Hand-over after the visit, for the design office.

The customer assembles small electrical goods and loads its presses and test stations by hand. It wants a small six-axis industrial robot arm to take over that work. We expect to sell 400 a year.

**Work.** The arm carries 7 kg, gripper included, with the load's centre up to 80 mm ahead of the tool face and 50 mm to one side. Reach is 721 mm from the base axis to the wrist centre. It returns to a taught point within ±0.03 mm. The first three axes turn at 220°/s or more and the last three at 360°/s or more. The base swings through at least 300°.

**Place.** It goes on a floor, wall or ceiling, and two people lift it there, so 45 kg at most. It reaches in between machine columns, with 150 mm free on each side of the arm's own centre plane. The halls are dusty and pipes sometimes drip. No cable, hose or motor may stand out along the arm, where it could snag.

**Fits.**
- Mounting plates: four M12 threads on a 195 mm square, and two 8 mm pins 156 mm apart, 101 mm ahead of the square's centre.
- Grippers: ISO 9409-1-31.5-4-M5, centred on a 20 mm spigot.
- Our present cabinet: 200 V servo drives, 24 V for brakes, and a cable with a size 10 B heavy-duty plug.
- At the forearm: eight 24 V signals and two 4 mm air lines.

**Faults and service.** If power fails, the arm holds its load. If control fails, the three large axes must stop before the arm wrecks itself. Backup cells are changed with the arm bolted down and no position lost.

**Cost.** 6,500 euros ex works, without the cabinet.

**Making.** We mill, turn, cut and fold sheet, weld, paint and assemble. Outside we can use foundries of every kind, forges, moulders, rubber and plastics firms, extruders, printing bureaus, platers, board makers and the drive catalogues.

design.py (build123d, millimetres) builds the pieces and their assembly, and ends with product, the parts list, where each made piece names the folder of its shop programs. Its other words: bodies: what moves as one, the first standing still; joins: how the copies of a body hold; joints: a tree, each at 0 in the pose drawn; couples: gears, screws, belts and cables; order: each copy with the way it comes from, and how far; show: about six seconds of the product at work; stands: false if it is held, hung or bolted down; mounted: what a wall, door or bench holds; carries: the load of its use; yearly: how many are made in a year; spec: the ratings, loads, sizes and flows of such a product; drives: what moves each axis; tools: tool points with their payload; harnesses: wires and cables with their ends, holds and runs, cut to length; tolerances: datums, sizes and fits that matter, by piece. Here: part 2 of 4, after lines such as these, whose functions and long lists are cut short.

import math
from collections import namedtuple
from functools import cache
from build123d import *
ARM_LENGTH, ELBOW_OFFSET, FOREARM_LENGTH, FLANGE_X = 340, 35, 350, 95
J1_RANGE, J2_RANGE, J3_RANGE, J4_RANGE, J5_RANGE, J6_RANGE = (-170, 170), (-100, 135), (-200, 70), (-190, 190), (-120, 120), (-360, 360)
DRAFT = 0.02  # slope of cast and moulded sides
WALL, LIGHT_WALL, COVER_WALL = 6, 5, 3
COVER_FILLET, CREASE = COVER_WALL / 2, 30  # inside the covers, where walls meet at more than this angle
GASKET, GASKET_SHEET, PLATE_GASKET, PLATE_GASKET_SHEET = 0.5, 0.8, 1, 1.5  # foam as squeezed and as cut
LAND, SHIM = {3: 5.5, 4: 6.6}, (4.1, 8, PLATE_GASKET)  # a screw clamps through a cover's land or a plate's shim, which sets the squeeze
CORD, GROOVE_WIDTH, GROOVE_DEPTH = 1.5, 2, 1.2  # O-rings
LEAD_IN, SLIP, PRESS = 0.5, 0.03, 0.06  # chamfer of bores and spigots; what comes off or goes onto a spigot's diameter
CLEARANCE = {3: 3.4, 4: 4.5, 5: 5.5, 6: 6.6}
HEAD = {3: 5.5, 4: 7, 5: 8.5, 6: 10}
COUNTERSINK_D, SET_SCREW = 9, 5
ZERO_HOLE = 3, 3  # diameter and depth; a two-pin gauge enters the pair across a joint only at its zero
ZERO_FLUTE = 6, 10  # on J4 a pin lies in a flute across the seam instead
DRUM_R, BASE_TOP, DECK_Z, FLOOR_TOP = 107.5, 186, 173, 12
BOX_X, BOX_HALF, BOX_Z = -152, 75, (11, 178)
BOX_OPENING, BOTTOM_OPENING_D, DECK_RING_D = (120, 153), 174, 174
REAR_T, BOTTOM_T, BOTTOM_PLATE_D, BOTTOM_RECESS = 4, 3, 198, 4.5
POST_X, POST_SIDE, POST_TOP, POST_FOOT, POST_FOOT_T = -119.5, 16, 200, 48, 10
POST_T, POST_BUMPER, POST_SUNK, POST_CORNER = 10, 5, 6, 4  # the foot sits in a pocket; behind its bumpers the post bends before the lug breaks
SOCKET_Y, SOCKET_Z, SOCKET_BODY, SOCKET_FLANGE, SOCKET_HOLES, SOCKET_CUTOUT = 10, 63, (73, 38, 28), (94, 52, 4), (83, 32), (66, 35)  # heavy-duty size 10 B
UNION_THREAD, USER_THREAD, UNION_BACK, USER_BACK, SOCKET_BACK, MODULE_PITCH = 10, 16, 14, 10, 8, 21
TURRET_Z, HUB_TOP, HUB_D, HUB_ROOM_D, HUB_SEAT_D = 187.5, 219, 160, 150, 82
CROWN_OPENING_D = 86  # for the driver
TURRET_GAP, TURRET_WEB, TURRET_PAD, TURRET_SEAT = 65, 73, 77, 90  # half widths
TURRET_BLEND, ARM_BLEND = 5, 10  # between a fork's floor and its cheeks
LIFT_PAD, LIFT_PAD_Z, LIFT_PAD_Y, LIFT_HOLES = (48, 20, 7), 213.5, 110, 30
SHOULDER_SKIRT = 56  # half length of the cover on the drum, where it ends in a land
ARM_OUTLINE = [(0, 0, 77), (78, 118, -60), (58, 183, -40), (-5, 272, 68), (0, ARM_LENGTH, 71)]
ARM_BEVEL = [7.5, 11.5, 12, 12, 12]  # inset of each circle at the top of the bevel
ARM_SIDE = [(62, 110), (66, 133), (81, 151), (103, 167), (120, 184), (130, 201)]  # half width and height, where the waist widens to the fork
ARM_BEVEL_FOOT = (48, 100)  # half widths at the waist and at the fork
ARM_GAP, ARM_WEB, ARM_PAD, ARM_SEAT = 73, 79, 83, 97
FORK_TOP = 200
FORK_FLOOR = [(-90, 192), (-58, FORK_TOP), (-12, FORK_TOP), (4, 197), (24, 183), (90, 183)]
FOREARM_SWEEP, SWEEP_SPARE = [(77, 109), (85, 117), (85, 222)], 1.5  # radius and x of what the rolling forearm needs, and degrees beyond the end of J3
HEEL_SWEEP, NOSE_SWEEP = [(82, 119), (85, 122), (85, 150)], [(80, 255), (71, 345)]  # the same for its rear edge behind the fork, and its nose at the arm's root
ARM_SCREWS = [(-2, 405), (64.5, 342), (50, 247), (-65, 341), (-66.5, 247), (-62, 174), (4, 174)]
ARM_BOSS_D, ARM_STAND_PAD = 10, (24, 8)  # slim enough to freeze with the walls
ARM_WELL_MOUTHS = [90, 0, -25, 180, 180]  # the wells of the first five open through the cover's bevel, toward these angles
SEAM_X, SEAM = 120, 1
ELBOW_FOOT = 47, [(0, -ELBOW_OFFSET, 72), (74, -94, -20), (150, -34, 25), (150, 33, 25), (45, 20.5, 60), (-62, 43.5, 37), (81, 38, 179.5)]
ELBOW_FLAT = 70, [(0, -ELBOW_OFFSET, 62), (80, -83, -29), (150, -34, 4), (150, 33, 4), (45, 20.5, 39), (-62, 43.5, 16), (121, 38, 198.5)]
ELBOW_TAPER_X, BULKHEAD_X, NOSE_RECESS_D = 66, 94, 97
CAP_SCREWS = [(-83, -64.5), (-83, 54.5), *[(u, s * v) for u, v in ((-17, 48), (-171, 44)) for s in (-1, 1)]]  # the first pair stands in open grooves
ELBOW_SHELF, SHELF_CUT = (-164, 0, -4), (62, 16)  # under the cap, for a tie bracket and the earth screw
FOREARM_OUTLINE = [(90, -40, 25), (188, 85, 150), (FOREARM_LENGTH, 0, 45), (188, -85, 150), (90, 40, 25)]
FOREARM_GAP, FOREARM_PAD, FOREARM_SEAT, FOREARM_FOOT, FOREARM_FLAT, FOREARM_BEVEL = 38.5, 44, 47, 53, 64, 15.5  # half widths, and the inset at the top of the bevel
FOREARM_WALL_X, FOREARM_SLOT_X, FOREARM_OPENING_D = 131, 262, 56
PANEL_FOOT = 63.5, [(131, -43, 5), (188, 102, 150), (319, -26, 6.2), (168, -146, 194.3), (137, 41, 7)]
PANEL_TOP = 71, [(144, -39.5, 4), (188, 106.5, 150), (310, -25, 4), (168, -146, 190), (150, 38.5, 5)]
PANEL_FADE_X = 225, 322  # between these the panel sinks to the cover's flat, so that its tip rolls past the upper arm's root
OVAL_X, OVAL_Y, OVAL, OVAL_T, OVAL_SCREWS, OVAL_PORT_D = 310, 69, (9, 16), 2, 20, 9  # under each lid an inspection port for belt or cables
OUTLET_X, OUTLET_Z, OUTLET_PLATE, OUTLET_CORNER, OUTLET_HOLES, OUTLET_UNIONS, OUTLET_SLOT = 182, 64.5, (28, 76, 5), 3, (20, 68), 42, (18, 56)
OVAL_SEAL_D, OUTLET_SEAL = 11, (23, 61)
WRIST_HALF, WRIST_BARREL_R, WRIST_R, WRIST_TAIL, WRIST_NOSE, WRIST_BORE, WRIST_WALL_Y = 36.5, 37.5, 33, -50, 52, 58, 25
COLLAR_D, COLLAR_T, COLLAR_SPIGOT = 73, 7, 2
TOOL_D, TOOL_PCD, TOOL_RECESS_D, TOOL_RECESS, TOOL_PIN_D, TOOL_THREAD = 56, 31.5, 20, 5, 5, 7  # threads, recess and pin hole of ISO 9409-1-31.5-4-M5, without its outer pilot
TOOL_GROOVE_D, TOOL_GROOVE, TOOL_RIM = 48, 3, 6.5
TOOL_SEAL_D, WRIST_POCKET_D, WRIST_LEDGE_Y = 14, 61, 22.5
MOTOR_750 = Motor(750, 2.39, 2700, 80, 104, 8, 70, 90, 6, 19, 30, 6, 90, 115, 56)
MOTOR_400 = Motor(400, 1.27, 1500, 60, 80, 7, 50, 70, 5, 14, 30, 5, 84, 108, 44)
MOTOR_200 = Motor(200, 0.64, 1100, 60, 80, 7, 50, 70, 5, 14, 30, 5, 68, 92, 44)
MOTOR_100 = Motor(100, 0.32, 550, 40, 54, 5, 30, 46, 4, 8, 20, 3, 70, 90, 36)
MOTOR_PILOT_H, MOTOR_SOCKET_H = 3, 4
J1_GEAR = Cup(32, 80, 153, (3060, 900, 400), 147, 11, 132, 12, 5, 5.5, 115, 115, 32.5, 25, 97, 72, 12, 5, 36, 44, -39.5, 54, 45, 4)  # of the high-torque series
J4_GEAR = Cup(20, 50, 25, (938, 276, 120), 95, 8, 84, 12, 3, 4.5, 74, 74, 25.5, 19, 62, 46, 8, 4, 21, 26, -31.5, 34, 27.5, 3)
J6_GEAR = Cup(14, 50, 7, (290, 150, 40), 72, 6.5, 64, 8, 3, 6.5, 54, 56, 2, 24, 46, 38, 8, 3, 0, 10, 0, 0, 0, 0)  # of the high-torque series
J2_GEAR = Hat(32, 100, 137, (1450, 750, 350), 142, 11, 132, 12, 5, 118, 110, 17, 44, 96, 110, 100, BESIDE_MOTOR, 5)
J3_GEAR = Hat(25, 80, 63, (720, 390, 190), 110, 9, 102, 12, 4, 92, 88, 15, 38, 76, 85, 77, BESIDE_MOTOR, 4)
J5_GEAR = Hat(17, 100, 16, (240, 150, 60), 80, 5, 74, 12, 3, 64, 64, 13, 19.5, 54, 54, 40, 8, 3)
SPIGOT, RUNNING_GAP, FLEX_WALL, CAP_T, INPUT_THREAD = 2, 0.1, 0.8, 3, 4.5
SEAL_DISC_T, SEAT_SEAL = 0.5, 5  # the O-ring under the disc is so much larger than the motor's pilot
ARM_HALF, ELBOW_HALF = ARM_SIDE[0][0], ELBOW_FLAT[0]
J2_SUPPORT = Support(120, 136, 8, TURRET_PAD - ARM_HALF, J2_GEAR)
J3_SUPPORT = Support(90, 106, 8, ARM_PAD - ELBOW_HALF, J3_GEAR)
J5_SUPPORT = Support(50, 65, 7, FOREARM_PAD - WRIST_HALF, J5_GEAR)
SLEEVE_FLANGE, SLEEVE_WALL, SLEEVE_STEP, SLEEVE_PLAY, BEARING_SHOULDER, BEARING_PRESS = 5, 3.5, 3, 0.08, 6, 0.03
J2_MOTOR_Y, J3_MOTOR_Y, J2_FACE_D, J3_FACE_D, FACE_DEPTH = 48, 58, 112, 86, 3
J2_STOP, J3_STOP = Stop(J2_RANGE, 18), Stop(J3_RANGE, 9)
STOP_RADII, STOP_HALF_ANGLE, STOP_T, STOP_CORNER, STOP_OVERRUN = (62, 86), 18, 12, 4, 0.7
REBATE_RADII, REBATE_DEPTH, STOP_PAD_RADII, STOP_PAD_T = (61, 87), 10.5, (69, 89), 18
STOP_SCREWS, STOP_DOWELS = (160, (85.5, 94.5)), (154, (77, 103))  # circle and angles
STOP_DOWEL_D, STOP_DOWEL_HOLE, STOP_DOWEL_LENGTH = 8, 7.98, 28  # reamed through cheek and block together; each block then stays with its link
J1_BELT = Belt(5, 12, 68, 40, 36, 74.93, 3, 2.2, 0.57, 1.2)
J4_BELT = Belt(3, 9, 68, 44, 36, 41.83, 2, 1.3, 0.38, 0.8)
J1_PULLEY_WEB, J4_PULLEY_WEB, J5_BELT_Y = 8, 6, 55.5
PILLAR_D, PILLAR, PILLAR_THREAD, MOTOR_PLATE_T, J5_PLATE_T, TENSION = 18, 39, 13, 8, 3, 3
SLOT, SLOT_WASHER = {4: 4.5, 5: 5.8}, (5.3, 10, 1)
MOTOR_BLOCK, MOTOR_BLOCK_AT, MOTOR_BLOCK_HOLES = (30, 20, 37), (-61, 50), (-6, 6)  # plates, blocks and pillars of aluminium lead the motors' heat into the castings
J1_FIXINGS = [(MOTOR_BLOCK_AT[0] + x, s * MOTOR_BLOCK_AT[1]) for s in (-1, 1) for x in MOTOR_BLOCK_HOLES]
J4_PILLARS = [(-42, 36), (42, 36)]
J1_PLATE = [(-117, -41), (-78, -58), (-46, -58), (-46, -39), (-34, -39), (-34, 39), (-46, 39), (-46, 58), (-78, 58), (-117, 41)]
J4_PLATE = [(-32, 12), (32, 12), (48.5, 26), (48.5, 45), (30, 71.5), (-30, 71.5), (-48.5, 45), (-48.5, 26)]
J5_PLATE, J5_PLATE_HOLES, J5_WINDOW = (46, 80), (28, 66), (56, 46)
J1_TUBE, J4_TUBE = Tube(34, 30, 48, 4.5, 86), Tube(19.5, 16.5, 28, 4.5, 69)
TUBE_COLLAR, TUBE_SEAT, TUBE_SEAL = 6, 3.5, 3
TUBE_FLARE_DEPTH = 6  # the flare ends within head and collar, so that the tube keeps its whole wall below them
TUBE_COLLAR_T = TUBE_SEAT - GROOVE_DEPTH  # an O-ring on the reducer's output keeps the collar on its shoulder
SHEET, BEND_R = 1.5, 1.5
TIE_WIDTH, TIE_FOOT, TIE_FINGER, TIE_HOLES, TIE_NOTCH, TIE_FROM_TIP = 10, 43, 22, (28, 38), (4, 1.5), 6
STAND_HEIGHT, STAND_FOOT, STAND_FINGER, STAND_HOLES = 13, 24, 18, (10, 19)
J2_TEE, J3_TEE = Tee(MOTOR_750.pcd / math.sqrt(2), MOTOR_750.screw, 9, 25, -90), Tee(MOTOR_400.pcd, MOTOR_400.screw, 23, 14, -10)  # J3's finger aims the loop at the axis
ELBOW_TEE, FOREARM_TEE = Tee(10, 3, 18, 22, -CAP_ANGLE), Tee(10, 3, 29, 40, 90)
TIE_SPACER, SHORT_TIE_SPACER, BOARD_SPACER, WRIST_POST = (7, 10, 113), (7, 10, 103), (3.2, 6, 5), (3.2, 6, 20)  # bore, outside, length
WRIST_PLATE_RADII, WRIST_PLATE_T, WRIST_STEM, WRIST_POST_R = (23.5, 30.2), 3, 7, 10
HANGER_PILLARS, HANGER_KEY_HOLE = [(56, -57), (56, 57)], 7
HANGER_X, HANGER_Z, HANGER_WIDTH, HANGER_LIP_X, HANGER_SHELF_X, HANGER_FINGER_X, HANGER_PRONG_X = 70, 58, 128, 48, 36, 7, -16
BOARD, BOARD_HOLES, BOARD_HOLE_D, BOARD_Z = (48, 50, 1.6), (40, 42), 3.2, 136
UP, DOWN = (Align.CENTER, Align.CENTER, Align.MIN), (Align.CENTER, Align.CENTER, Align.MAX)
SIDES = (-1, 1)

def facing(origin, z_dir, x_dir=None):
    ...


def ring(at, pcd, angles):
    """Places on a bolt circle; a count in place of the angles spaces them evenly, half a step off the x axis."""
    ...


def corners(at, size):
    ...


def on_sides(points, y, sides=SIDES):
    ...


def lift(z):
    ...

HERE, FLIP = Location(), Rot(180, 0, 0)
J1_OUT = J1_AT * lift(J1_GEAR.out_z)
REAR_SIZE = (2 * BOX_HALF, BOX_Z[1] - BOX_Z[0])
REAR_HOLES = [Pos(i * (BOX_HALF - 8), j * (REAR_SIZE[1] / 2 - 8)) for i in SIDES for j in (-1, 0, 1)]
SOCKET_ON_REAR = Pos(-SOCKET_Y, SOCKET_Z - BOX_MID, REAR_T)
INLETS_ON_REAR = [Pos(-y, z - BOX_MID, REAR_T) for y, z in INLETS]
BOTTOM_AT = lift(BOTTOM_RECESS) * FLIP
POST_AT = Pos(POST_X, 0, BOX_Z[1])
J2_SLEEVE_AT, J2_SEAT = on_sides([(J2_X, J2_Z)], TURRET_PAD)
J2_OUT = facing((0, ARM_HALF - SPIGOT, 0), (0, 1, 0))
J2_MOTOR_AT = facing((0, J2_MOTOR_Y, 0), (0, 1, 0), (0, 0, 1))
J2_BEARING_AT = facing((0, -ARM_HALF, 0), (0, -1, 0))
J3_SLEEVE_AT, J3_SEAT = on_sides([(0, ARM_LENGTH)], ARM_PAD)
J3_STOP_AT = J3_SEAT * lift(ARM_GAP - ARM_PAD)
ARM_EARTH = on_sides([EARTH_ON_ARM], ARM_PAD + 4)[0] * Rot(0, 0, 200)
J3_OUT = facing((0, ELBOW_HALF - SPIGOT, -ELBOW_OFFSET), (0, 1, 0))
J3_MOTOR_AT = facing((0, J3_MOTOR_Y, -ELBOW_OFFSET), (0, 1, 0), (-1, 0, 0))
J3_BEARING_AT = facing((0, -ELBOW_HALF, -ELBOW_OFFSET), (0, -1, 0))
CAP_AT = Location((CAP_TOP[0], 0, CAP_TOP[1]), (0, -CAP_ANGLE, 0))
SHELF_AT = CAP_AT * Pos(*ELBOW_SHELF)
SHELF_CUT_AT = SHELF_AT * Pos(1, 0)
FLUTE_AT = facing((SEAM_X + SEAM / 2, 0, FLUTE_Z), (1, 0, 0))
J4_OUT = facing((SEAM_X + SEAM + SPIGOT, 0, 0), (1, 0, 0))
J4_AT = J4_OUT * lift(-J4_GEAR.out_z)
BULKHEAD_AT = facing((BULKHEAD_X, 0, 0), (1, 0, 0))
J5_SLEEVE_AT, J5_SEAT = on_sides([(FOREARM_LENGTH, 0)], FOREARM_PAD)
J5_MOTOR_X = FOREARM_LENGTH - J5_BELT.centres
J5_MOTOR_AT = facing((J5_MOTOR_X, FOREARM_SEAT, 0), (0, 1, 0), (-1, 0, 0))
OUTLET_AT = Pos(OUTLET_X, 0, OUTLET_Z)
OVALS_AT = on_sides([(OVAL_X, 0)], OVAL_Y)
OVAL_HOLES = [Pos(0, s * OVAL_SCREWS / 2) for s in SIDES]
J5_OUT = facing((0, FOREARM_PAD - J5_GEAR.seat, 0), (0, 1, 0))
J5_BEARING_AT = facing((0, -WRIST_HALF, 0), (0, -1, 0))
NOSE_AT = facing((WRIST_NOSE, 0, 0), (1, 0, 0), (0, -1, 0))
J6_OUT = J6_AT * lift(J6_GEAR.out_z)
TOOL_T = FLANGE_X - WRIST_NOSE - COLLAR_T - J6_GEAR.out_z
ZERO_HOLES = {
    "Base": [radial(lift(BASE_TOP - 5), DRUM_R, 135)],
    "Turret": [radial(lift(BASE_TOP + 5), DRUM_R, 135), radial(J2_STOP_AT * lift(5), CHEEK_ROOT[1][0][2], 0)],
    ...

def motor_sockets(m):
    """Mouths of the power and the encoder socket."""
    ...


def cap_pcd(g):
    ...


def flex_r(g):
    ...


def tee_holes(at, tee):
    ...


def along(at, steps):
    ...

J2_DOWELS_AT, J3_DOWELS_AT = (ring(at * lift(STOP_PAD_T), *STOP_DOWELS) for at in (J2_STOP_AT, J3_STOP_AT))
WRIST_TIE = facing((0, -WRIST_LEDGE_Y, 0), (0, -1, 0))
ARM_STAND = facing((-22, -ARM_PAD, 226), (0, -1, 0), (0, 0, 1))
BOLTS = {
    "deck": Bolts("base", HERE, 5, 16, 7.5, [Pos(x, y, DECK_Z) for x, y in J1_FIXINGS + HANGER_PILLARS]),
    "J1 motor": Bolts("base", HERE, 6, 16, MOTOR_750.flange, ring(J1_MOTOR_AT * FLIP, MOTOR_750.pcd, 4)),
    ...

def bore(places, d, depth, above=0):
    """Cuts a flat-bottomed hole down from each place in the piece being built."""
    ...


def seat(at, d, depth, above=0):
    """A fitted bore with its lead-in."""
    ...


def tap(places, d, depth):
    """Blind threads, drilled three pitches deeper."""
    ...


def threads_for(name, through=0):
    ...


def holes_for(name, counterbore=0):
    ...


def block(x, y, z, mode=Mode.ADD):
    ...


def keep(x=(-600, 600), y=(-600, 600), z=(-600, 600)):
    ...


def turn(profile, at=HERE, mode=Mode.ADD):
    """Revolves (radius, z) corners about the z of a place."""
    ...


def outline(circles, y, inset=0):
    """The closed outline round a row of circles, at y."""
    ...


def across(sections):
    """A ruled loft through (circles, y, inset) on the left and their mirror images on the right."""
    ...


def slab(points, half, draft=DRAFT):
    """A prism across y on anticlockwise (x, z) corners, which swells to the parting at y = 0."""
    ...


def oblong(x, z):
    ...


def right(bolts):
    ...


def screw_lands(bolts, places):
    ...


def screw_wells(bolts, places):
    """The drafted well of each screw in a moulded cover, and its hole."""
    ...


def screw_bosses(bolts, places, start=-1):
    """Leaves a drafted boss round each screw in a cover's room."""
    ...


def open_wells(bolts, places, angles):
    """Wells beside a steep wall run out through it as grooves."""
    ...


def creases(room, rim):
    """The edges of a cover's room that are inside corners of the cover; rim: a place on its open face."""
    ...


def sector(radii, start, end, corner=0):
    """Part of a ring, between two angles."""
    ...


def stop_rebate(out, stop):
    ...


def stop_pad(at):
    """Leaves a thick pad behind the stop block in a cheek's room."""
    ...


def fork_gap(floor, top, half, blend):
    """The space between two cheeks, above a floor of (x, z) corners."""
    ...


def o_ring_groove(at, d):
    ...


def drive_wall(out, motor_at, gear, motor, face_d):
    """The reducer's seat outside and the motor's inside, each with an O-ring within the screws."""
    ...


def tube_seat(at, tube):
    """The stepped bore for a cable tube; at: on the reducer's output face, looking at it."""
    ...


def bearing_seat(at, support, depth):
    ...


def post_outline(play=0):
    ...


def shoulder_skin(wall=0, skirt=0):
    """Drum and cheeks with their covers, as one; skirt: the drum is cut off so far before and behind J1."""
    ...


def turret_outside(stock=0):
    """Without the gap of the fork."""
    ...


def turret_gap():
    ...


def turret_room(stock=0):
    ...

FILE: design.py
@cache
def make_turret():
    hub = J1_OUT * FLIP
    with BuildPart() as turret:
        add(turret_outside())
        keep(z=(TURRET_Z, 600))
        add(turret_gap(), mode=Mode.SUBTRACT)
        add(turret_room(), mode=Mode.SUBTRACT)
        bore([lift(260)], CROWN_OPENING_D, 20)
        bore([hub * lift(SPIGOT)], HUB_ROOM_D, 0, 30)
        seat(hub * lift(SPIGOT), J1_GEAR.out_d, SPIGOT)
        tube_seat(hub, J1_TUBE)
        holes_for("J1 output")
        bore([J2_SEAT, J2_SLEEVE_AT], J2_GEAR.od + 1, 0, 20)
        seat(J2_SEAT, J2_GEAR.pilot, 15)
        seat(J2_SLEEVE_AT, J2_SUPPORT.bore + SLEEVE_STEP, 15)
        bore(J2_DOWELS_AT, STOP_DOWEL_HOLE, STOP_PAD_T)
        holes_for("J2 stop", counterbore=3)
        bore(ZERO_HOLES["Turret"], *ZERO_HOLE, 1)
        for name in ("J2 flange", "J2 sleeve"):
            threads_for(name, through=TURRET_PAD - TURRET_GAP)
        for name in ("shoulder covers", "drum", "turret tie", "turret earth"):
            threads_for(name)
        bore(BOLTS["drum"].places, 10, 0, 16)
        tap(lift_holes(), 10, 15)
    return turret.part


def lift_holes():
    return on_sides([(s * LIFT_HOLES / 2, LIFT_PAD_Z) for s in SIDES], LIFT_PAD_Y)


def widened(wire, waist, fork, shift):
    """An outline of the arm that swings out from y = waist to y = fork."""
    low, high = ARM_SIDE[0][1] + 2 + shift, ARM_SIDE[-1][1] + 9 + shift

    def out(p):
        t = min(max((p.Z - low) / (high - low), 0), 1)
        return Vector(0, waist + (fork - waist) * t ** 3 * (10 - 15 * t + 6 * t * t), 0)

    edges = []
    for edge in wire.order_edges():
        if out(edge @ 0) == out(edge @ 1):
            edges.append(edge.translate(out(edge @ 0)))
        else:
            count = 6 + int(edge.length / 8)
            steps = [k / count for k in range(count + 1)]
            edges.append(Edge.make_spline([edge @ t + out(edge @ t) for t in steps], parameters=steps))
    return Wire(edges)


@cache
def arm_skin(wall=0):
    """The upper arm with its covers, as one."""
    shift, fork = 0.6 * wall, ARM_SIDE[-1][0]
    bevel = [i + wall for i in ARM_BEVEL]

    def side(s):
        return [widened(outline(ARM_OUTLINE, 0, wall + 0.6), *(s * (y - wall / 4) for y in ARM_BEVEL_FOOT), 0),
                widened(outline(ARM_OUTLINE, 0, bevel), s * (ARM_HALF + 5), s * (fork + 5), 0),
                outline(ARM_OUTLINE, s * (fork + 15), bevel)]

    curve = [(y - wall, z + shift) for y, z in ARM_SIDE]
    with BuildPart() as skin:
        with BuildSketch(Plane.YZ):
            with BuildLine():
                Spline(*curve, tangents=[(0, 1), (0.45, 1)])
                Polyline(curve[-1], (curve[-1][0], 450), (0, 450))
                Polyline(curve[0], (curve[0][0], -100), (0, -100))
                mirror(about=Plane.YZ)
            make_face()
        extrude(amount=120, both=True)
        add(Solid.make_loft([*reversed(side(-1)), outline(ARM_OUTLINE, 0, wall - 1.4), *side(1)], ruled=True), mode=Mode.INTERSECT)
    return skin.part


@cache
def arm_outside(stock=0):
    with BuildPart() as body:
        add(arm_skin())
        keep(y=(-ARM_SEAT - stock, ARM_SEAT + stock))
    return body.part


def arm_gap(wall=0):
    return fork_gap([(x, z - wall) for x, z in FORK_FLOOR], 430, ARM_GAP + wall, ARM_BLEND + wall)


def forearm_sweeps(wall=0):
    """What the forearm takes up as it rolls, with J3 folded right in and right back."""
    def rolled(profile, angle):
        folded = Location((0, 0, ARM_LENGTH), (0, angle, 0)) * facing((-wall, 0, ELBOW_OFFSET), (1, 0, 0), (0, 0, 1))
        return folded * turned([(0, profile[0][1]), *[(r + wall, x) for r, x in profile], (0, profile[-1][1])])

    return [rolled(FOREARM_SWEEP, J3_RANGE[1] + SWEEP_SPARE), rolled(NOSE_SWEEP, J3_RANGE[1] + STOP_OVERRUN), rolled(HEEL_SWEEP, J3_RANGE[0] - SWEEP_SPARE)]


@cache
def arm_room(stock=0):
    with BuildPart() as room:
        add(arm_skin(WALL))
        keep(y=(-ARM_SEAT - 8, ARM_SEAT + 8))
        add(arm_gap(ARM_WEB - ARM_GAP), mode=Mode.SUBTRACT)
        add(forearm_sweeps(WALL), mode=Mode.SUBTRACT)
        bore([J2_BEARING_AT * lift(-11)], 150, 0, 20)  # thick sides of the root
        bore([J2_MOTOR_AT * lift(-FACE_DEPTH)], 2 * (REBATE_RADII[1] + WALL), 0, 20)
        bore([J3_SEAT, J3_SLEEVE_AT], J3_GEAR.od + 2, 8, stock)
        bore([ARM_EARTH], ARM_BOSS_D, 10, stock)
        stop_pad(J3_STOP_AT)
        with Locations(ARM_STAND * Pos(STAND_FOOT / 2, 0)):
            Box(*ARM_STAND_PAD, 8, align=DOWN, mode=Mode.SUBTRACT)
        for s in SIDES:  # ribs of the cheeks
            for x in (-50, 8):
                block((x - 2.5, x + 2.5), sorted((s * ARM_GAP, s * (ARM_PAD - 1))), (FORK_TOP + 2, ARM_LENGTH - 20), Mode.SUBTRACT)
        bore(on_sides(ARM_SCREWS[:-2], ARM_SEAT), ARM_BOSS_D, 20, 20)
        bore(on_sides(ARM_SCREWS[-2:], ARM_SEAT), 14, 20, 20)  # these hang in the corners of the waist
        bore(BOLTS["waist"].places, 18, 16, 12)
    return room.part


@cache
def make_upper_arm():
    with BuildPart() as arm:
        add(arm_outside())
        add(arm_gap(), mode=Mode.SUBTRACT)
        add(forearm_sweeps(), mode=Mode.SUBTRACT)
        add(arm_room(), mode=Mode.SUBTRACT)
        drive_wall(J2_OUT, J2_MOTOR_AT, J2_GEAR, MOTOR_750, J2_FACE_D)
        stop_rebate(J2_OUT, J2_STOP)
        holes_for("J2 output")
        for name in ("J2 motor", "J2 tie"):
            threads_for(name, through=BOLTS["J2 output"].grip)
        bearing_seat(J2_BEARING_AT, J2_SUPPORT, 15)
        seat(J3_SEAT, J3_GEAR.pilot, 12)
        seat(J3_SLEEVE_AT, J3_SUPPORT.bore + SLEEVE_STEP, 12)
        bore(J3_DOWELS_AT, STOP_DOWEL_HOLE, STOP_PAD_T)
        holes_for("J3 stop", counterbore=3)
        bore(ZERO_HOLES["Upper arm"], *ZERO_HOLE, 1)
        for name in ("J3 flange", "J3 sleeve", "arm stand"):
            threads_for(name, through=ARM_PAD - ARM_GAP)
        for name in ("arm covers", "waist", "arm earth"):
            threads_for(name)
        bore(BOLTS["waist"].places, 10, 0, 12)
    return arm.part


@cache
def elbow_skin(wall=0):
    """The elbow with its cap, as one; its nose runs on past the seam."""
    (foot_y, foot), (flat_y, flat) = ELBOW_FOOT, ELBOW_FLAT
    slope = (flat_y - FOREARM_FLAT) / (SEAM_X - ELBOW_TAPER_X)
    with BuildPart() as skin:
        with BuildSketch():
            Polygon(*[(x, s * (flat_y - wall - slope * (x - ELBOW_TAPER_X))) for x, s in ((-120, -1), (140, -1), (140, 1), (-120, 1))], align=None)
        extrude(amount=130, both=True)
        add(across([(foot, 0, wall - DRAFT * foot_y), (foot, foot_y - 0.4 * wall, wall), (flat, flat_y - wall, 0.45 * wall)]), mode=Mode.INTERSECT)
    return skin.part


@cache
def elbow_room(stock=0):
    with BuildPart() as room:
        add(elbow_skin(LIGHT_WALL))
        keep(x=(-200, BULKHEAD_X + 2))
        bore([J3_BEARING_AT * lift(-12)], 118, 0, 20)
        bore([J3_MOTOR_AT * lift(-FACE_DEPTH)], 2 * (REBATE_RADII[1] + LIGHT_WALL), 0, 20)
        with Locations(CAP_AT * Pos(-40, J3_MOTOR_Y - FACE_DEPTH + 10)):  # the left rim runs on at that width
            Box(80, 20, 18, mode=Mode.SUBTRACT)
        with Locations(SHELF_AT * Pos(-9, -9, 2)):
            Box(30, 44, 15, align=DOWN, mode=Mode.SUBTRACT)
        bore([BULKHEAD_AT * Pos(*p) for p in J4_PILLARS], PILLAR_D, stock, 5)
        bore(BOLTS["elbow cap"].places, 11, 13, 30)
    return room.part


@cache
def make_elbow_housing():
    with BuildPart() as elbow:
        add(elbow_skin())
        keep(x=(-200, SEAM_X))
        split(bisect_by=Plane(CAP_AT), keep=Keep.BOTTOM)
        add(elbow_room(), mode=Mode.SUBTRACT)
        drive_wall(J3_OUT, J3_MOTOR_AT, J3_GEAR, MOTOR_400, J3_FACE_D)
        stop_rebate(J3_OUT, J3_STOP)
        holes_for("J3 output")
        for name in ("J3 motor", "J3 tie"):
            threads_for(name, through=BOLTS["J3 output"].grip)
        bearing_seat(J3_BEARING_AT, J3_SUPPORT, 15)
        bore([J4_AT], NOSE_RECESS_D, 0, 20)
        seat(J4_AT, J4_GEAR.pilot, 12)
        threads_for("J4 flange", through=8)
        holes_for("bulkhead", counterbore=8)
        with BuildSketch(Plane(SHELF_CUT_AT)):
            SlotCenterToCenter(*SHELF_CUT, rotation=90)
        extrude(amount=5, mode=Mode.SUBTRACT)
        for name in ("elbow cap", "elbow tie", "elbow earth"):
            threads_for(name)
        bore(ZERO_HOLES["Elbow housing"], *ZERO_HOLE, 1)
        bore([FLUTE_AT], *ZERO_FLUTE)
    return elbow.part


@cache
def forearm_skin(wall=0):
    """The forearm with its covers, without their panels; it runs on back past the seam."""
    rows = [(0, wall - DRAFT * FOREARM_SEAT), (FOREARM_FOOT - wall / 2, wall + DRAFT * (FOREARM_FOOT - FOREARM_SEAT)), (FOREARM_FLAT - wall, FOREARM_BEVEL + wall / 3)]
    return across([(FOREARM_OUTLINE, y, inset) for y, inset in rows])


@cache
def forearm_gap():
    with BuildPart() as gap:
        with BuildSketch():
            with Locations((FOREARM_SLOT_X + 80, 0)):
                RectangleRounded(160, 2 * FOREARM_GAP, 5)
        extrude(amount=80, both=True)
    return gap.part


@cache
def forearm_room(stock=0):
    with BuildPart() as room:
        extrude(Face(outline(FOREARM_OUTLINE, 0, LIGHT_WALL)), FOREARM_SEAT + 8, both=True)
        keep(x=(FOREARM_WALL_X - 2, FOREARM_SLOT_X - WALL))
        block((0, FOREARM_WALL_X + stock), (-60, 60), (-29, 29), Mode.SUBTRACT)  # pad under the J4 screws
        block((J5_MOTOR_X - 40, 300), (FOREARM_SEAT - 8, 60), (-70, 70), Mode.SUBTRACT)  # wall that carries the J5 motor
        with Locations(OUTLET_AT * lift(2)):
            Box(OUTLET_PLATE[0] + 2, 120, 10, align=DOWN, mode=Mode.SUBTRACT)
        bore(BOLTS["forearm covers"].places, 10, 13, 20)
        with BuildSketch(Plane(J5_MOTOR_AT * Pos(4.5, 0))):
            RectangleRounded(*J5_WINDOW, 4)
        extrude(amount=8, both=True)
    return room.part


@cache
def make_forearm():
    hub = J4_OUT * FLIP
    with BuildPart() as forearm:
        add(forearm_skin())
        keep(x=(SEAM_X + SEAM, 600), y=(-FOREARM_SEAT, FOREARM_SEAT))
        add(forearm_gap(), mode=Mode.SUBTRACT)
        add(forearm_room(), mode=Mode.SUBTRACT)
        bore([facing((FOREARM_SLOT_X, 0, 0), (1, 0, 0))], FOREARM_OPENING_D, WALL)
        seat(hub * lift(SPIGOT), J4_GEAR.out_d, SPIGOT)
        tube_seat(hub, J4_TUBE)
        holes_for("J4 output")
        threads_for("forearm tie", through=FOREARM_WALL_X - SEAM_X - SEAM)
        bore([J5_SEAT, J5_SLEEVE_AT], J5_GEAR.od + 1, 0, 5)
        seat(J5_SEAT, J5_GEAR.pilot, 6)
        seat(J5_SLEEVE_AT, J5_SUPPORT.bore + SLEEVE_STEP, 6)
        for name in ("J5 flange", "J5 sleeve", "forearm noses", "forearm stand", "forearm earth", "J5 plate", "outlet"):
            threads_for(name, through=FOREARM_SEAT - FOREARM_GAP)
        threads_for("forearm covers")
        bore([FLUTE_AT * FLIP], *ZERO_FLUTE)
        bore(ZERO_HOLES["Forearm"], *ZERO_HOLE, 1)
        with Locations(OUTLET_AT):
            Box(OUTLET_PLATE[0] + 2, 120, 3, align=UP, mode=Mode.SUBTRACT)
        with BuildSketch(Plane(OUTLET_AT)):
            SlotOverall(OUTLET_SLOT[1], OUTLET_SLOT[0], rotation=90)
        extrude(amount=-10, mode=Mode.SUBTRACT)
    return forearm.part


WRIST_AXIS = facing((0, 0, 0), (1, 0, 0), (0, 0, 1))


@cache
def wrist_outside():
    with BuildPart() as body:
        with BuildSketch():
            Polygon((WRIST_TAIL, 0), (WRIST_NOSE, 0), (WRIST_NOSE, COLLAR_D / 2), (WRIST_NOSE - 7, COLLAR_D / 2), (WRIST_NOSE - 9, WRIST_R), (WRIST_TAIL + 1, WRIST_R), align=None)
            fillet(vertices().sort_by(Axis.X)[2], 3)
            fillet(vertices().sort_by(Axis.X)[1], 16)
        revolve(axis=Axis.X)
        Cylinder(WRIST_BARREL_R, 2 * WRIST_HALF, rotation=(90, 0, 90))
    return body.part


@cache
def wrist_room(stock=0):
    inner, tail = WRIST_R - 4.5, WRIST_TAIL + 4.5
    with BuildPart() as room:
        turn([(0, tail), (inner - 9, tail), (inner, tail + 9), (inner, WRIST_NOSE - 10), (inner - stock, WRIST_NOSE - 7), (inner - stock, WRIST_NOSE + 5), (0, WRIST_NOSE + 5)], WRIST_AXIS)
        block((-30, 30), (WRIST_WALL_Y - 2, 40), (-30, 30), Mode.SUBTRACT)
        with Locations(J5_BEARING_AT * lift(5)):
            Cylinder((J5_SUPPORT.od - BEARING_SHOULDER) / 2 - 2, 34, align=DOWN)
        block((-10, 10), (-WRIST_LEDGE_Y - 2.5, -12), (MOTOR_100.frame / 2 + 1.5, 40), Mode.SUBTRACT)  # ledge of the tie plate
    return room.part


def make_wrist_housing():
    with BuildPart() as wrist:
        add(wrist_outside())
        add(wrist_room(), mode=Mode.SUBTRACT)
        bore([J5_OUT * lift(SPIGOT)], J5_GEAR.pilot + 2, 0, 6)
        seat(J5_OUT * lift(SPIGOT), J5_GEAR.out_d, SPIGOT)
        seat(J5_BEARING_AT, J5_SUPPORT.od - BEARING_PRESS, J5_SUPPORT.width)
        bore([J5_BEARING_AT], J5_GEAR.out_pcd + 7, WRIST_HALF + WRIST_WALL_Y)
        holes_for("J5 output")
        bore([WRIST_TIE], WRIST_POCKET_D, 0, WRIST_HALF)
        threads_for("wrist tie")
        bore(ZERO_HOLES["Wrist housing"], *ZERO_HOLE, 1)
        seat(NOSE_AT, WRIST_BORE, 10)
        threads_for("J6 flange")
    return wrist.part


# ================================================================ moulded covers: the outside less the room; the left ones are mirror images
def pad_window(wall=0):
    with BuildSketch(Plane(on_sides([(0, LIFT_PAD_Z)], TURRET_SEAT - 2)[0])) as window:
        RectangleRounded(LIFT_PAD[0] + 1.5 + 2 * wall, LIFT_PAD[1] + 1.5 + 2 * wall, LIFT_PAD[2] + wall)
    extrude(window.sketch, 40, taper=-1.5, mode=Mode.SUBTRACT)


@cache
def shoulder_cover_halves():
    bolts = BOLTS["shoulder covers"]
    with BuildPart() as outside:
        add(shoulder_skin(skirt=SHOULDER_SKIRT))
        keep(y=(-200, -TURRET_SEAT - GASKET))
        screw_lands(bolts, right(bolts))
        screw_wells(bolts, right(bolts))
        pad_window()
    with BuildPart() as room:
        add(shoulder_skin(COVER_WALL))
        keep(y=(-200, -TURRET_SEAT))
        fillet(creases(room.part, bolts.places[0]), COVER_FILLET)
        screw_bosses(bolts, right(bolts))
        pad_window(2)  # a collar round the lifting pad goes down to the gasket
    return outside.part, room.part


@cache
def arm_cover_halves():
    bolts, opened = BOLTS["arm covers"], len(ARM_WELL_MOUTHS)
    with BuildPart() as outside:
        add(arm_skin())
        keep(y=(-200, -ARM_SEAT - GASKET))
        screw_lands(bolts, right(bolts))
        open_wells(bolts, right(bolts)[:opened], ARM_WELL_MOUTHS)
        screw_wells(bolts, right(bolts)[opened:])
    with BuildPart() as room:
        add(arm_skin(COVER_WALL))
        keep(y=(-200, -ARM_SEAT))
        fillet(creases(room.part, bolts.places[0]), COVER_FILLET)
        screw_bosses(bolts, right(bolts))
    return outside.part, room.part


def forearm_panel(wall):
    top, foot = wall - PANEL_TOP[0], wall - PANEL_FOOT[0]
    with BuildPart() as panel:
        add(Solid.make_loft([outline(circles, wall - y, wall / 2) for y, circles in (PANEL_FOOT, PANEL_TOP)], ruled=True))
        with BuildSketch():
            with BuildLine():
                fade = TangentArc((PANEL_FADE_X[0], top - 0.1), (PANEL_FADE_X[1], foot), tangent=(1, 0))
                Polyline(fade @ 1, (FOREARM_LENGTH, foot + 5), (FOREARM_LENGTH, top - 5), fade @ 0)
            make_face()
        extrude(amount=80, both=True, mode=Mode.SUBTRACT)
    return panel.part


def forearm_side(wall, rim):
    add(forearm_skin(wall))
    add(forearm_panel(wall))
    add(slab(oblong((SEAM_X + SEAM + wall + DRAFT * (80 - FOREARM_SEAT), 500), (-100, 100)), 80), mode=Mode.INTERSECT)
    keep(y=(-200, -rim))


@cache
def forearm_cover_halves():
    bolts, nose, oval = BOLTS["forearm covers"], BOLTS["forearm noses"], OVALS_AT[0]
    boss = OVAL_Y - FOREARM_FLAT + COVER_WALL
    with BuildPart() as outside:
        forearm_side(0, FOREARM_SEAT + GASKET)
        fillet(rim_of(outside.part, on_sides([(0, 0)], FOREARM_FLAT)[0]).inner_wires()[0].edges(), COVER_FILLET)  # foot of the panel
        for drop, grow in ((0, 0.5), (boss - 2, 4)):
            with BuildSketch(Plane(oval).offset(-drop)):
                Ellipse(OVAL[0] + grow, OVAL[1] + grow)
        loft()
        with Locations(oval):
            Cone(OVAL_PORT_D / 2 - 0.3, OVAL_PORT_D / 2, boss, align=DOWN, mode=Mode.SUBTRACT)
        bore([oval * p for p in OVAL_HOLES], 1.7, 5.5)
        o_ring_groove(oval, OVAL_SEAL_D)
        screw_lands(bolts, right(bolts))
        screw_wells(bolts, right(bolts))
        screw_wells(nose, right(nose))
    with BuildPart() as room:
        forearm_side(COVER_WALL, FOREARM_SEAT)
        fillet(creases(room.part, bolts.places[0]), COVER_FILLET)
        screw_bosses(bolts, right(bolts))
        screw_bosses(nose, right(nose), J5_GEAR.flange)
        bore(right(nose), CLEARANCE[nose.d], 0, nose.grip)
        for drop, grow in ((boss, 2), (-1, 3)):
            with BuildSketch(Plane(oval).offset(-drop)):
                Ellipse(OVAL[0] + grow, OVAL[1] + grow)
        loft(mode=Mode.SUBTRACT)
        for drop, grow in ((boss + 1, 0), (COVER_WALL, -2)):
            with BuildSketch(Plane(oval).offset(-drop)):
                Ellipse(OVAL[0] + grow, OVAL[1] + grow)
        loft()
        with Locations(*[oval * p for p in OVAL_HOLES]):
            Cone(2.2, 2.4, boss - 1, align=DOWN, mode=Mode.SUBTRACT)
    return outside.part, room.part


def cap_side(wall, rim):
    add(elbow_skin(wall))
    with BuildSketch(Plane(CAP_AT * Pos(0, -REBATE_DEPTH / 2, rim))) as drafted:  # its left side stands back for the stop block
        Rectangle(500, 2 * (ELBOW_HALF - wall - 0.1) - REBATE_DEPTH)
    extrude(drafted.sketch, 90, taper=1, mode=Mode.INTERSECT)


def cap_grooves(width, start):
    """A drafted groove from each middle screw out through the cap's side."""
    with BuildSketch(Plane(CAP_AT).offset(start)) as grooves:
        for u, v in CAP_SCREWS[:2]:
            SlotCenterPoint((u, 1.2 * v), (u, v), width)
    extrude(grooves.sketch, 60, taper=-1, mode=Mode.SUBTRACT)


@cache
def elbow_cap_halves():
    bolts = BOLTS["elbow cap"]
    with BuildPart() as outside:
        cap_side(0, GASKET)
        with Locations(CAP_AT):
            Box(8, 200, 20, mode=Mode.SUBTRACT)  # a land in place of the feather edge
        screw_lands(bolts, bolts.places)
        cap_grooves(HEAD[bolts.d] + 1.5, bolts.grip)
        bore(bolts.places[:2], CLEARANCE[bolts.d], 1, bolts.grip + 1)
        screw_wells(bolts, bolts.places[2:])
    with BuildPart() as room:
        cap_side(COVER_WALL, 0)
        fillet(creases(room.part, CAP_AT), COVER_FILLET)
        cap_grooves(HEAD[bolts.d] + 6, -1)
        screw_bosses(bolts, bolts.places[2:])
    return tuple(half.part.transform_shape(Plane(CAP_AT).forward_transform) for half in (outside, room))


def moulding(halves, left=False):
    with BuildPart() as cover:
        add(halves[0])
        add(halves[1], mode=Mode.SUBTRACT)
        if left:
            mirror(about=Plane.XZ, mode=Mode.REPLACE)
    return cover.part


def make_right_shoulder_cover():
    return moulding(shoulder_cover_halves())


def make_left_shoulder_cover():
    return moulding(shoulder_cover_halves(), left=True)


def make_right_arm_cover():
    return moulding(arm_cover_halves())


def make_left_arm_cover():
    return moulding(arm_cover_halves(), left=True)


def make_right_forearm_cover():
    return moulding(forearm_cover_halves())


def make_left_forearm_cover():
    return moulding(forearm_cover_halves(), left=True)


def make_elbow_cap():
    return moulding(elbow_cap_halves())


# ================================================================ gaskets
def rim_of(casting, at):
    plane = Plane(at)
    return max((f for f in casting.faces().filter_by(plane) if plane.contains(f.center(), 1e-4)), key=lambda f: f.area)

def gasket_on(casting, places, d):
    extrude(rim_of(casting, places[0]), GASKET_SHEET)
    bore(places, LAND[d], 1, 1)


def make_shoulder_gasket():
    with BuildPart() as gasket:
        gasket_on(make_turret(), right(BOLTS["shoulder covers"]), 4)
        with BuildSketch(Plane(on_sides([(0, LIFT_PAD_Z)], TURRET_SEAT)[0])):
            RectangleRounded(LIFT_PAD[0] + 1, LIFT_PAD[1] + 1, LIFT_PAD[2])
        extrude(amount=1, mode=Mode.SUBTRACT)
    return gasket.part


def make_arm_gasket():
    with BuildPart() as gasket:
        gasket_on(make_upper_arm(), right(BOLTS["arm covers"]), 4)
    return gasket.part


def make_elbow_gasket():
    with BuildPart() as gasket:
        rim = rim_of(make_elbow_housing(), CAP_AT).transform_geometry(Plane(CAP_AT).forward_transform)
        extrude(Face(rim.outer_wire(), rim.inner_wires()), GASKET_SHEET, (0, 0, 1))
        keep(y=(-100, ELBOW_HALF - REBATE_DEPTH - 0.1))
        bore([Pos(*p) for p in CAP_SCREWS], LAND[3], 1, 1)
    return gasket.part


def make_forearm_gasket():
    with BuildPart() as nose:
        extrude(Face(outline(FOREARM_OUTLINE, 0, 4)), 60, both=True)
        keep(x=(FOREARM_SLOT_X - 10, 600))
        bore(BOLTS["forearm covers"].places, 10, 5, 5)
    with BuildPart() as gasket:
        gasket_on(make_forearm(), right(BOLTS["forearm covers"]), 3)
        add(nose.part, mode=Mode.SUBTRACT)
    return gasket.part


def make_rear_gasket():
    with BuildPart() as gasket:
        with BuildSketch():
            RectangleRounded(*REAR_SIZE, 1)
            RectangleRounded(*BOX_OPENING, 8, mode=Mode.SUBTRACT)
        extrude(amount=PLATE_GASKET_SHEET)
        bore(REAR_HOLES, SHIM[1], 0, PLATE_GASKET_SHEET)
    return gasket.part


def seen_from(at, name):
    """A screw group's places in the frame of a piece."""
    return [at.inverse() * p for p in BOLTS[name].places]


def make_bottom_gasket():
    with BuildPart() as gasket:
        Cylinder(BOTTOM_PLATE_D / 2, PLATE_GASKET_SHEET, align=UP)
        Hole(BOTTOM_OPENING_D / 2)
        bore(seen_from(BOTTOM_AT, "bottom"), SHIM[1], 0, PLATE_GASKET_SHEET)
    return gasket.part


# ================================================================ plates and brackets
def countersink(places, thickness):
    with Locations(*[p * lift(thickness) for p in places]):
        CounterSinkHole(CLEARANCE[4] / 2, COUNTERSINK_D / 2, counter_sink_angle=90)


def make_rear_plate():
    with BuildPart() as plate:
        with BuildSketch():
            RectangleRounded(*REAR_SIZE, 1)
            with Locations(SOCKET_ON_REAR * lift(-REAR_T)):
                RectangleRounded(*SOCKET_CUTOUT, 1.5, mode=Mode.SUBTRACT)
        extrude(amount=REAR_T)
        countersink(REAR_HOLES, REAR_T)
        bore(INLETS_ON_REAR, UNION_THREAD, REAR_T)
        for name in ("socket", "clips", "plate earth", "board"):
            threads_for(name, through=REAR_T)
    return plate.part


def make_bottom_plate():
    with BuildPart() as plate:
        Cylinder(BOTTOM_PLATE_D / 2, BOTTOM_T, align=UP)
        countersink(seen_from(BOTTOM_AT, "bottom"), BOTTOM_T)
    return plate.part


def motor_plate(points, thickness, motor, centre, slots, slot_angle, screw):
    """It slides on its slots to tension the belt."""
    with BuildPart() as plate:
        with BuildSketch():
            Polygon(*points, align=None)
            fillet(vertices(), 3)
            with Locations(*slots):
                SlotCenterToCenter(TENSION, SLOT[screw], rotation=slot_angle, mode=Mode.SUBTRACT)
        extrude(amount=thickness)
        bore([centre], motor.pilot + 0.3, 0, thickness)
        bore(ring(centre, motor.pcd, 4), motor.screw, 0, thickness)
    return plate.part


def make_j1_motor_plate():
    return motor_plate(J1_PLATE, MOTOR_PLATE_T, MOTOR_750, Pos(-J1_BELT.centres, 0), J1_FIXINGS, 0, 5)


def make_motor_block():
    with BuildPart() as spacer:
        Box(*MOTOR_BLOCK, align=DOWN)
        tap(along(HERE, MOTOR_BLOCK_HOLES) + along(lift(-MOTOR_BLOCK[2]) * FLIP, MOTOR_BLOCK_HOLES), 5, PILLAR_THREAD)
    return spacer.part


def make_j4_motor_plate():
    return motor_plate(J4_PLATE, MOTOR_PLATE_T, MOTOR_200, Pos(0, J4_BELT.centres), J4_PILLARS, 90, 5)


def make_j5_motor_plate():
    points = [tuple(p.position)[:2] for p in corners(HERE, J5_PLATE)]
    return motor_plate(points, J5_PLATE_T, MOTOR_100, HERE, corners(HERE, J5_PLATE_HOLES), 0, 4)


def strip(centre_line, width):
    """Bent sheet along (x, z) corners, across y."""
    with BuildSketch(Plane.XZ) as section:
        with BuildLine():
            FilletPolyline(*centre_line, radius=BEND_R + SHEET / 2)
        trace(line_width=SHEET)
    extrude(section.sketch, width / 2, both=True)


def tie_notches(at):
    with Locations(*[at * Pos(0, s * TIE_WIDTH / 2) for s in SIDES]):
        Box(TIE_NOTCH[0], 2 * TIE_NOTCH[1], TIE_NOTCH[0], mode=Mode.SUBTRACT)


def make_tie_bracket():
    with BuildPart() as bracket:
        strip([(TIE_FOOT, SHEET / 2), (SHEET / 2, SHEET / 2), (SHEET / 2, TIE_FINGER)], TIE_WIDTH)
        bore(along(HERE, TIE_HOLES), CLEARANCE[3], 0, SHEET)
        tie_notches(lift(TIE_FINGER - TIE_FROM_TIP))
    return bracket.part


def tee_finger(tee):
    """The middle of the finger's notches, with x toward its tip."""
    return Location((tee.stem, 0, SHEET / 2), (0, -tee.angle, 0)) * Pos(tee.finger - TIE_FROM_TIP, 0)


def tee_bar(tee):
    return max(TIE_WIDTH, 2 * tee.screw)


def tee_bracket(tee):
    tip = (tee_finger(tee) * Pos(TIE_FROM_TIP, 0)).position
    with BuildPart() as bracket:
        strip([(0, SHEET / 2), (tee.stem, SHEET / 2), (tip.X, tip.Z)], TIE_WIDTH)
        with BuildSketch():
            SlotCenterToCenter(tee.span, tee_bar(tee), rotation=90)
        extrude(amount=SHEET)
        bore(tee_holes(HERE, tee), CLEARANCE[tee.screw], 0, SHEET)
        tie_notches(tee_finger(tee))
    return bracket.part


def make_j2_tie_bridge():
    return tee_bracket(J2_TEE)


def make_j3_tie_bridge():
    return tee_bracket(J3_TEE)


def make_elbow_bracket():
    return tee_bracket(ELBOW_TEE)


def make_forearm_bracket():
    return tee_bracket(FOREARM_TEE)


def make_wrist_tie_plate():
    """Its stem reaches in between two of the J5 output screws."""
    with BuildPart() as plate:
        with BuildSketch():
            add(sector(WRIST_PLATE_RADII, 70, 110, 1))
            with Locations((0, (WRIST_POST_R + WRIST_PLATE_RADII[0]) / 2)):
                SlotCenterToCenter(WRIST_PLATE_RADII[0] - WRIST_POST_R, WRIST_STEM, rotation=90)
        extrude(amount=WRIST_PLATE_T)
        bore(seen_from(WRIST_TIE, "wrist tie"), CLEARANCE[3], 0, WRIST_PLATE_T)
        bore(seen_from(WRIST_TIE, "wrist post"), 3, WRIST_PLATE_T)
    return plate.part


def make_tie_stand():
    top = STAND_HEIGHT - SHEET / 2
    with BuildPart() as stand:
        strip([(STAND_FOOT, SHEET / 2), (SHEET / 2, SHEET / 2), (SHEET / 2, top), (-STAND_FINGER, top)], TIE_WIDTH)
        bore(along(HERE, STAND_HOLES), CLEARANCE[3], 0, SHEET)
        tie_notches(Pos(TIE_FROM_TIP - STAND_FINGER, 0, top))
    return stand.part


HANGER_FINGER = facing((HANGER_FINGER_X + SHEET / 2, 0, HANGER_Z - TIE_FINGER + TIE_FROM_TIP), (-1, 0, 0), (0, 0, 1))
HANGER_PRONGS = [Pos(HANGER_PRONG_X + TIE_FROM_TIP, s * (HANGER_WIDTH - TIE_WIDTH) / 2, HANGER_Z + SHEET / 2) for s in SIDES]


def make_harness_hanger():
    """Its finger holds the harness on J1; its prongs keep the wires (left) and the hoses (right) off the motor."""
    top, web, low, finger = DECK_Z - PILLAR - SHEET / 2, HANGER_X - SHEET / 2, HANGER_Z + SHEET / 2, HANGER_FINGER_X + SHEET / 2
    with BuildPart() as hanger:
        strip([(HANGER_LIP_X, top), (web, top), (web, low), (HANGER_SHELF_X, low)], HANGER_WIDTH)
        strip([(HANGER_SHELF_X, low), (finger, low), (finger, HANGER_Z - TIE_FINGER)], TIE_WIDTH)
        tie_notches(HANGER_FINGER)
        for at in HANGER_PRONGS:
            block((HANGER_PRONG_X, HANGER_SHELF_X), [at.position.Y + s * TIE_WIDTH / 2 for s in SIDES], (HANGER_Z, HANGER_Z + SHEET))
            tie_notches(at)
        holes_for("hanger")
        bore([Pos(x, y, HANGER_Z) for x, y in HANGER_PILLARS], HANGER_KEY_HOLE, 0, SHEET)
    return hanger.part


def make_junction_board():
    with BuildPart() as board:
        Box(*BOARD, align=UP)
        bore(corners(HERE, BOARD_HOLES), BOARD_HOLE_D, 0, BOARD[2])
    return board.part


def make_oval_lid():
    with BuildPart() as lid:
        with BuildSketch():
            Ellipse(*OVAL)
        extrude(amount=OVAL_T)
        bore(OVAL_HOLES, 2.5, 0, OVAL_T)
    return lid.part


def make_outlet_plate():
    with BuildPart() as plate:
        with BuildSketch():
            RectangleRounded(*OUTLET_PLATE[:2], OUTLET_CORNER)
        extrude(amount=OUTLET_PLATE[2])
        Hole(USER_THREAD / 2)
        with GridLocations(0, OUTLET_UNIONS, 1, 2):
            Hole(UNION_THREAD / 2)
        with GridLocations(*OUTLET_HOLES, 2, 2):
            Hole(CLEARANCE[3] / 2)
        with BuildSketch():
            SlotOverall(OUTLET_SEAL[1] + GROOVE_WIDTH, OUTLET_SEAL[0] + GROOVE_WIDTH, rotation=90)
            SlotOverall(OUTLET_SEAL[1] - GROOVE_WIDTH, OUTLET_SEAL[0] - GROOVE_WIDTH, rotation=90, mode=Mode.SUBTRACT)
        extrude(amount=GROOVE_DEPTH, mode=Mode.SUBTRACT)
    return plate.part


def seal_disc(gear, motor):
    """It covers the motor's through threads, and gives the reducer's O-ring an unbroken face."""
    with BuildPart() as disc:
        Cylinder(gear.out_d / 2 - 0.2, SEAL_DISC_T, align=UP)
        Hole(motor.pilot / 2)
        bore(ring(HERE, gear.out_pcd, gear.out_angles), CLEARANCE[gear.out_screw], 0, SEAL_DISC_T)
    return disc.part


def make_j2_seal_disc():
    return seal_disc(J2_GEAR, MOTOR_750)


def make_j3_seal_disc():
    return seal_disc(J3_GEAR, MOTOR_400)


def make_stop_post():
    heads = [p * lift(BOLTS["post"].grip) for p in seen_from(POST_AT, "post")]
    with BuildPart() as post:
        extrude(lift(-POST_SUNK) * post_outline(), POST_SUNK + POST_FOOT_T)
        Box(POST_SIDE, POST_T, POST_TOP - BOX_Z[1], align=UP)
        bore(heads, CLEARANCE[6], BOLTS["post"].grip)
        bore(heads, HEAD[6] + 1, 0, POST_FOOT_T)
    return post.part


J1_BUMPER_HEIGHT = POST_TOP - BOX_Z[1] - POST_FOOT_T


def make_j1_bumper():
    with BuildPart() as bumper:
        Box(POST_SIDE, J1_BUMPER_HEIGHT, POST_BUMPER, align=UP)
    return bumper.part


def stop_outline():
    return sector(STOP_RADII, 90 - STOP_HALF_ANGLE, 90 + STOP_HALF_ANGLE)


def make_stop_block():
    with BuildPart() as stop:
        extrude(stop_outline(), STOP_T, (0, 0, -1))
        bore(ring(HERE, *STOP_SCREWS), 6, STOP_T)
        bore(ring(HERE, *STOP_DOWELS), STOP_DOWEL_HOLE, STOP_T)
    return stop.part


def stop_bumper(stop):
    with BuildPart() as bumper:
        extrude(sector(STOP_RADII, -stop.bumper / 2, stop.bumper / 2, STOP_CORNER), STOP_T, (0, 0, -1))
    return bumper.part


def make_j2_bumper():
    return stop_bumper(J2_STOP)


def make_j3_bumper():
    return stop_bumper(J3_STOP)


# ================================================================ turned pieces; profiles are (radius, z) corners
def turned(profile):
    with BuildPart() as piece:
        turn(profile)
    return piece.part


def sleeve_profile(support):
    """Outside from the small end to the flange's back, and the bore."""
    fit, pilot, inner = (support.bore - SLIP) / 2, (support.bore + SLEEVE_STEP - SLEEVE_PLAY) / 2, support.bore / 2 - SLEEVE_WALL
    end, shoulder, rim = -support.reach - support.width, LEAD_IN - support.reach, support.gear.od / 2
    outside = [(fit - LEAD_IN, end), (fit, end + LEAD_IN), (fit, shoulder), (pilot - LEAD_IN, shoulder), (pilot, shoulder + LEAD_IN), (pilot, 0), (rim, 0), (rim, SLEEVE_FLANGE)]
    return outside, [(inner + 2, SLEEVE_FLANGE), (inner, SLEEVE_FLANGE - 2), (inner, end + 1), (inner + 1, end)]


def support_sleeve(support):
    with BuildPart() as sleeve:
        turn(sum(sleeve_profile(support), []))
        bore(ring(HERE, support.gear.pcd, 6), CLEARANCE[support.gear.screw], 0, SLEEVE_FLANGE)
    return sleeve.part


def make_j2_sleeve():
    return support_sleeve(J2_SUPPORT)


def make_j3_sleeve():
    return support_sleeve(J3_SUPPORT)


def make_j5_sleeve():
    return support_sleeve(J5_SUPPORT)


def tube_profile(tube):
    top, head, collar, flare = TUBE_SEAT + tube.head_length, (tube.head + PRESS) / 2, (tube.head + TUBE_COLLAR) / 2, round(tube.bore / 6)
    end, under = top - tube.length, TUBE_SEAT - TUBE_COLLAR_T
    outside = [(tube.od / 2, end), (tube.od / 2, under), (collar, under), (collar, TUBE_SEAT), (head, TUBE_SEAT), (head, top - LEAD_IN), (head - LEAD_IN, top)]
    return outside, [(tube.bore / 2 + flare, top), (tube.bore / 2, top - TUBE_FLARE_DEPTH), (tube.bore / 2, end + 2), (tube.bore / 2 + 0.7, end)]


def make_j1_cable_tube():
    return turned(sum(tube_profile(J1_TUBE), []))


def make_j4_cable_tube():
    return turned(sum(tube_profile(J4_TUBE), []))


def cap_profile(gear):
    spigot = round(flex_r(gear) - FLEX_WALL - RUNNING_GAP, 1)
    return [(spigot - LEAD_IN, -SPIGOT), (spigot, LEAD_IN - SPIGOT), (spigot, 0), (gear.body / 2, 0), (gear.body / 2, CAP_T)]


def reducer_cap(gear):
    """It keeps the grease in, and gives the way to the wave generator's screw."""
    with BuildPart() as cap:
        turn([(0, -SPIGOT), *cap_profile(gear), (0, CAP_T)])
        o_ring_groove(FLIP, output_o_ring_d(gear))
        bore(ring(HERE, cap_pcd(gear), 4), CLEARANCE[3], 0, CAP_T)
    return cap.part


def make_j2_reducer_cap():
    return reducer_cap(J2_GEAR)


def make_j3_reducer_cap():
    return reducer_cap(J3_GEAR)


def make_pillar():
    with BuildPart() as pillar:
        Cylinder(PILLAR_D / 2, PILLAR, align=DOWN)
        chamfer(edges().filter_by(GeomType.CIRCLE), LEAD_IN)
        tap([HERE, lift(-PILLAR) * FLIP], 5, PILLAR_THREAD)
    return pillar.part


def make_tie_spacer():
    return make_washer(*TIE_SPACER)


def make_short_tie_spacer():
    return make_washer(*SHORT_TIE_SPACER)


def tip_r(belt, teeth):
    return teeth * belt.pitch / math.tau - belt.land


def toothed(belt, teeth):
    """The toothed part of a pulley, about the belt's middle plane."""
    with BuildSketch() as section:
        Circle(tip_r(belt, teeth))
        with PolarLocations(tip_r(belt, teeth), teeth):
            SlotOverall(2 * belt.depth, belt.groove, mode=Mode.SUBTRACT)
    extrude(section.sketch, (belt.width + 1) / 2, both=True)


def hollow_pulley(belt, gear, web):
    floor = lift(web - (belt.width + 1) / 2)
    with BuildPart() as pulley:
        toothed(belt, belt.driven)
        Hole(gear.bore / 2)
        bore([floor], gear.in_d, 0, belt.width)
        bore(ring(floor, gear.in_pcd, 6), CLEARANCE[gear.in_screw], web)
    return pulley.part


def make_j1_hollow_pulley():
    return hollow_pulley(J1_BELT, J1_GEAR, J1_PULLEY_WEB)


def make_j4_hollow_pulley():
    return hollow_pulley(J4_BELT, J4_GEAR, J4_PULLEY_WEB)


def collar_profile():
    spigot, recess, pilot = (WRIST_BORE - SLIP) / 2, J6_GEAR.pilot / 2, MOTOR_100.pilot / 2
    floor, rebate = COLLAR_T - J6_GEAR.depth - 0.2, GROOVE_DEPTH - COLLAR_SPIGOT
    outside = [(spigot - LEAD_IN, -COLLAR_SPIGOT), (spigot, LEAD_IN - COLLAR_SPIGOT), (spigot, 0), (COLLAR_D / 2, 0), (COLLAR_D / 2, COLLAR_T)]
    return outside, [(recess, COLLAR_T), (recess, floor), (pilot, floor), (pilot, rebate), (pilot + GROOVE_WIDTH, rebate), (pilot + GROOVE_WIDTH, -COLLAR_SPIGOT)]


def make_wrist_collar():
    with BuildPart() as collar:
        turn(sum(collar_profile(), []))
        bore(seen_from(NOSE_AT, "J6 motor"), MOTOR_100.screw, COLLAR_T)
        bore(seen_from(NOSE_AT, "J6 flange"), CLEARANCE[J6_GEAR.screw], 0, COLLAR_T)
        bore(ZERO_HOLES["Wrist collar"], *ZERO_HOLE)
    return collar.part


def make_tool_flange():
    face, bolts = lift(TOOL_T), BOLTS["J6 output"]
    heads = [p * lift(bolts.grip) for p in seen_from(J6_OUT, "J6 output")]
    with BuildPart() as flange:
        with Locations(face):
            Cylinder(TOOL_D / 2, TOOL_T + SPIGOT, align=DOWN)
        chamfer(edges().filter_by(GeomType.CIRCLE), LEAD_IN)
        bore([HERE], J6_GEAR.out_d, SPIGOT)
        o_ring_groove(FLIP, TOOL_SEAL_D)
        seat(face, TOOL_RECESS_D, TOOL_RECESS)
        tap(ring(face, TOOL_PCD, 4), 5, TOOL_THREAD)
        bore(ring(face, TOOL_PCD, [270]), TOOL_PIN_D, TOOL_THREAD)
        bore(heads, CLEARANCE[bolts.d], bolts.grip)
        bore(heads, HEAD[bolts.d] + 0.5, 0, TOOL_T)
        turn(oblong((TOOL_GROOVE_D / 2, TOOL_D / 2), (-TOOL_RIM - TOOL_GROOVE, -TOOL_RIM)), face, Mode.SUBTRACT)
        bore(ZERO_HOLES["Tool flange"], *ZERO_HOLE)
    return flange.part


# ================================================================ bought drive units
def rotor_profile(m, gap):
    """Shaft, magnet drum, brake disc and encoder disc."""
    r, brake = m.shaft / 2 + gap, 10 - m.body
    steps = [(0.3 * m.cap, 10 - m.length, 12 - m.length), (0.3 * m.frame, brake, brake + 4), (0.24 * m.frame, brake + 16, -14)]
    rings = [p for big, a, b in steps for p in ((r, a - gap), (big + gap, a - gap), (big + gap, b + gap), (r, b + gap))]
    return [(0, rings[0][1]), *rings[1:], (r, m.shaft_length - LEAD_IN), (r - LEAD_IN, m.shaft_length), (0, m.shaft_length)]


def key(m, z, play=0, mode=Mode.ADD):
    block((0, m.shaft / 2 + 0.4 * m.key + play), (-m.key / 2, m.key / 2), z, mode)


def make_motor(m):
    """The case of an AC servo motor, with its stator, spring brake and absolute encoder."""
    with BuildPart() as case:
        with BuildSketch():
            Rectangle(m.frame, m.frame)
            Circle(m.corner / 2, mode=Mode.INTERSECT)
        extrude(amount=-m.body)
        with BuildSketch(Plane.XY.offset(-m.flange)):
            with PolarLocations(m.pcd / 2 + 10, 4, 45):
                SlotCenterToCenter(20, HEAD[m.screw] + 2)
        extrude(amount=-m.body, mode=Mode.SUBTRACT)
        Cylinder(m.cap / 2, m.length, align=DOWN)
        Cylinder((m.pilot - SLIP) / 2, MOTOR_PILOT_H, align=UP)
        bore(ring(HERE, m.pcd, 4), CLEARANCE[m.screw], m.flange)
        turn(rotor_profile(m, RUNNING_GAP), mode=Mode.SUBTRACT)
        for at, size in zip(motor_sockets(m), ((12, 9), (12, 6.2))):
            with Locations(at):
                Box(*size, MOTOR_SOCKET_H + 1, align=DOWN)
                Box(size[0] - 1.8, size[1] - 1.8, 6, align=DOWN, mode=Mode.SUBTRACT)
    return case.part
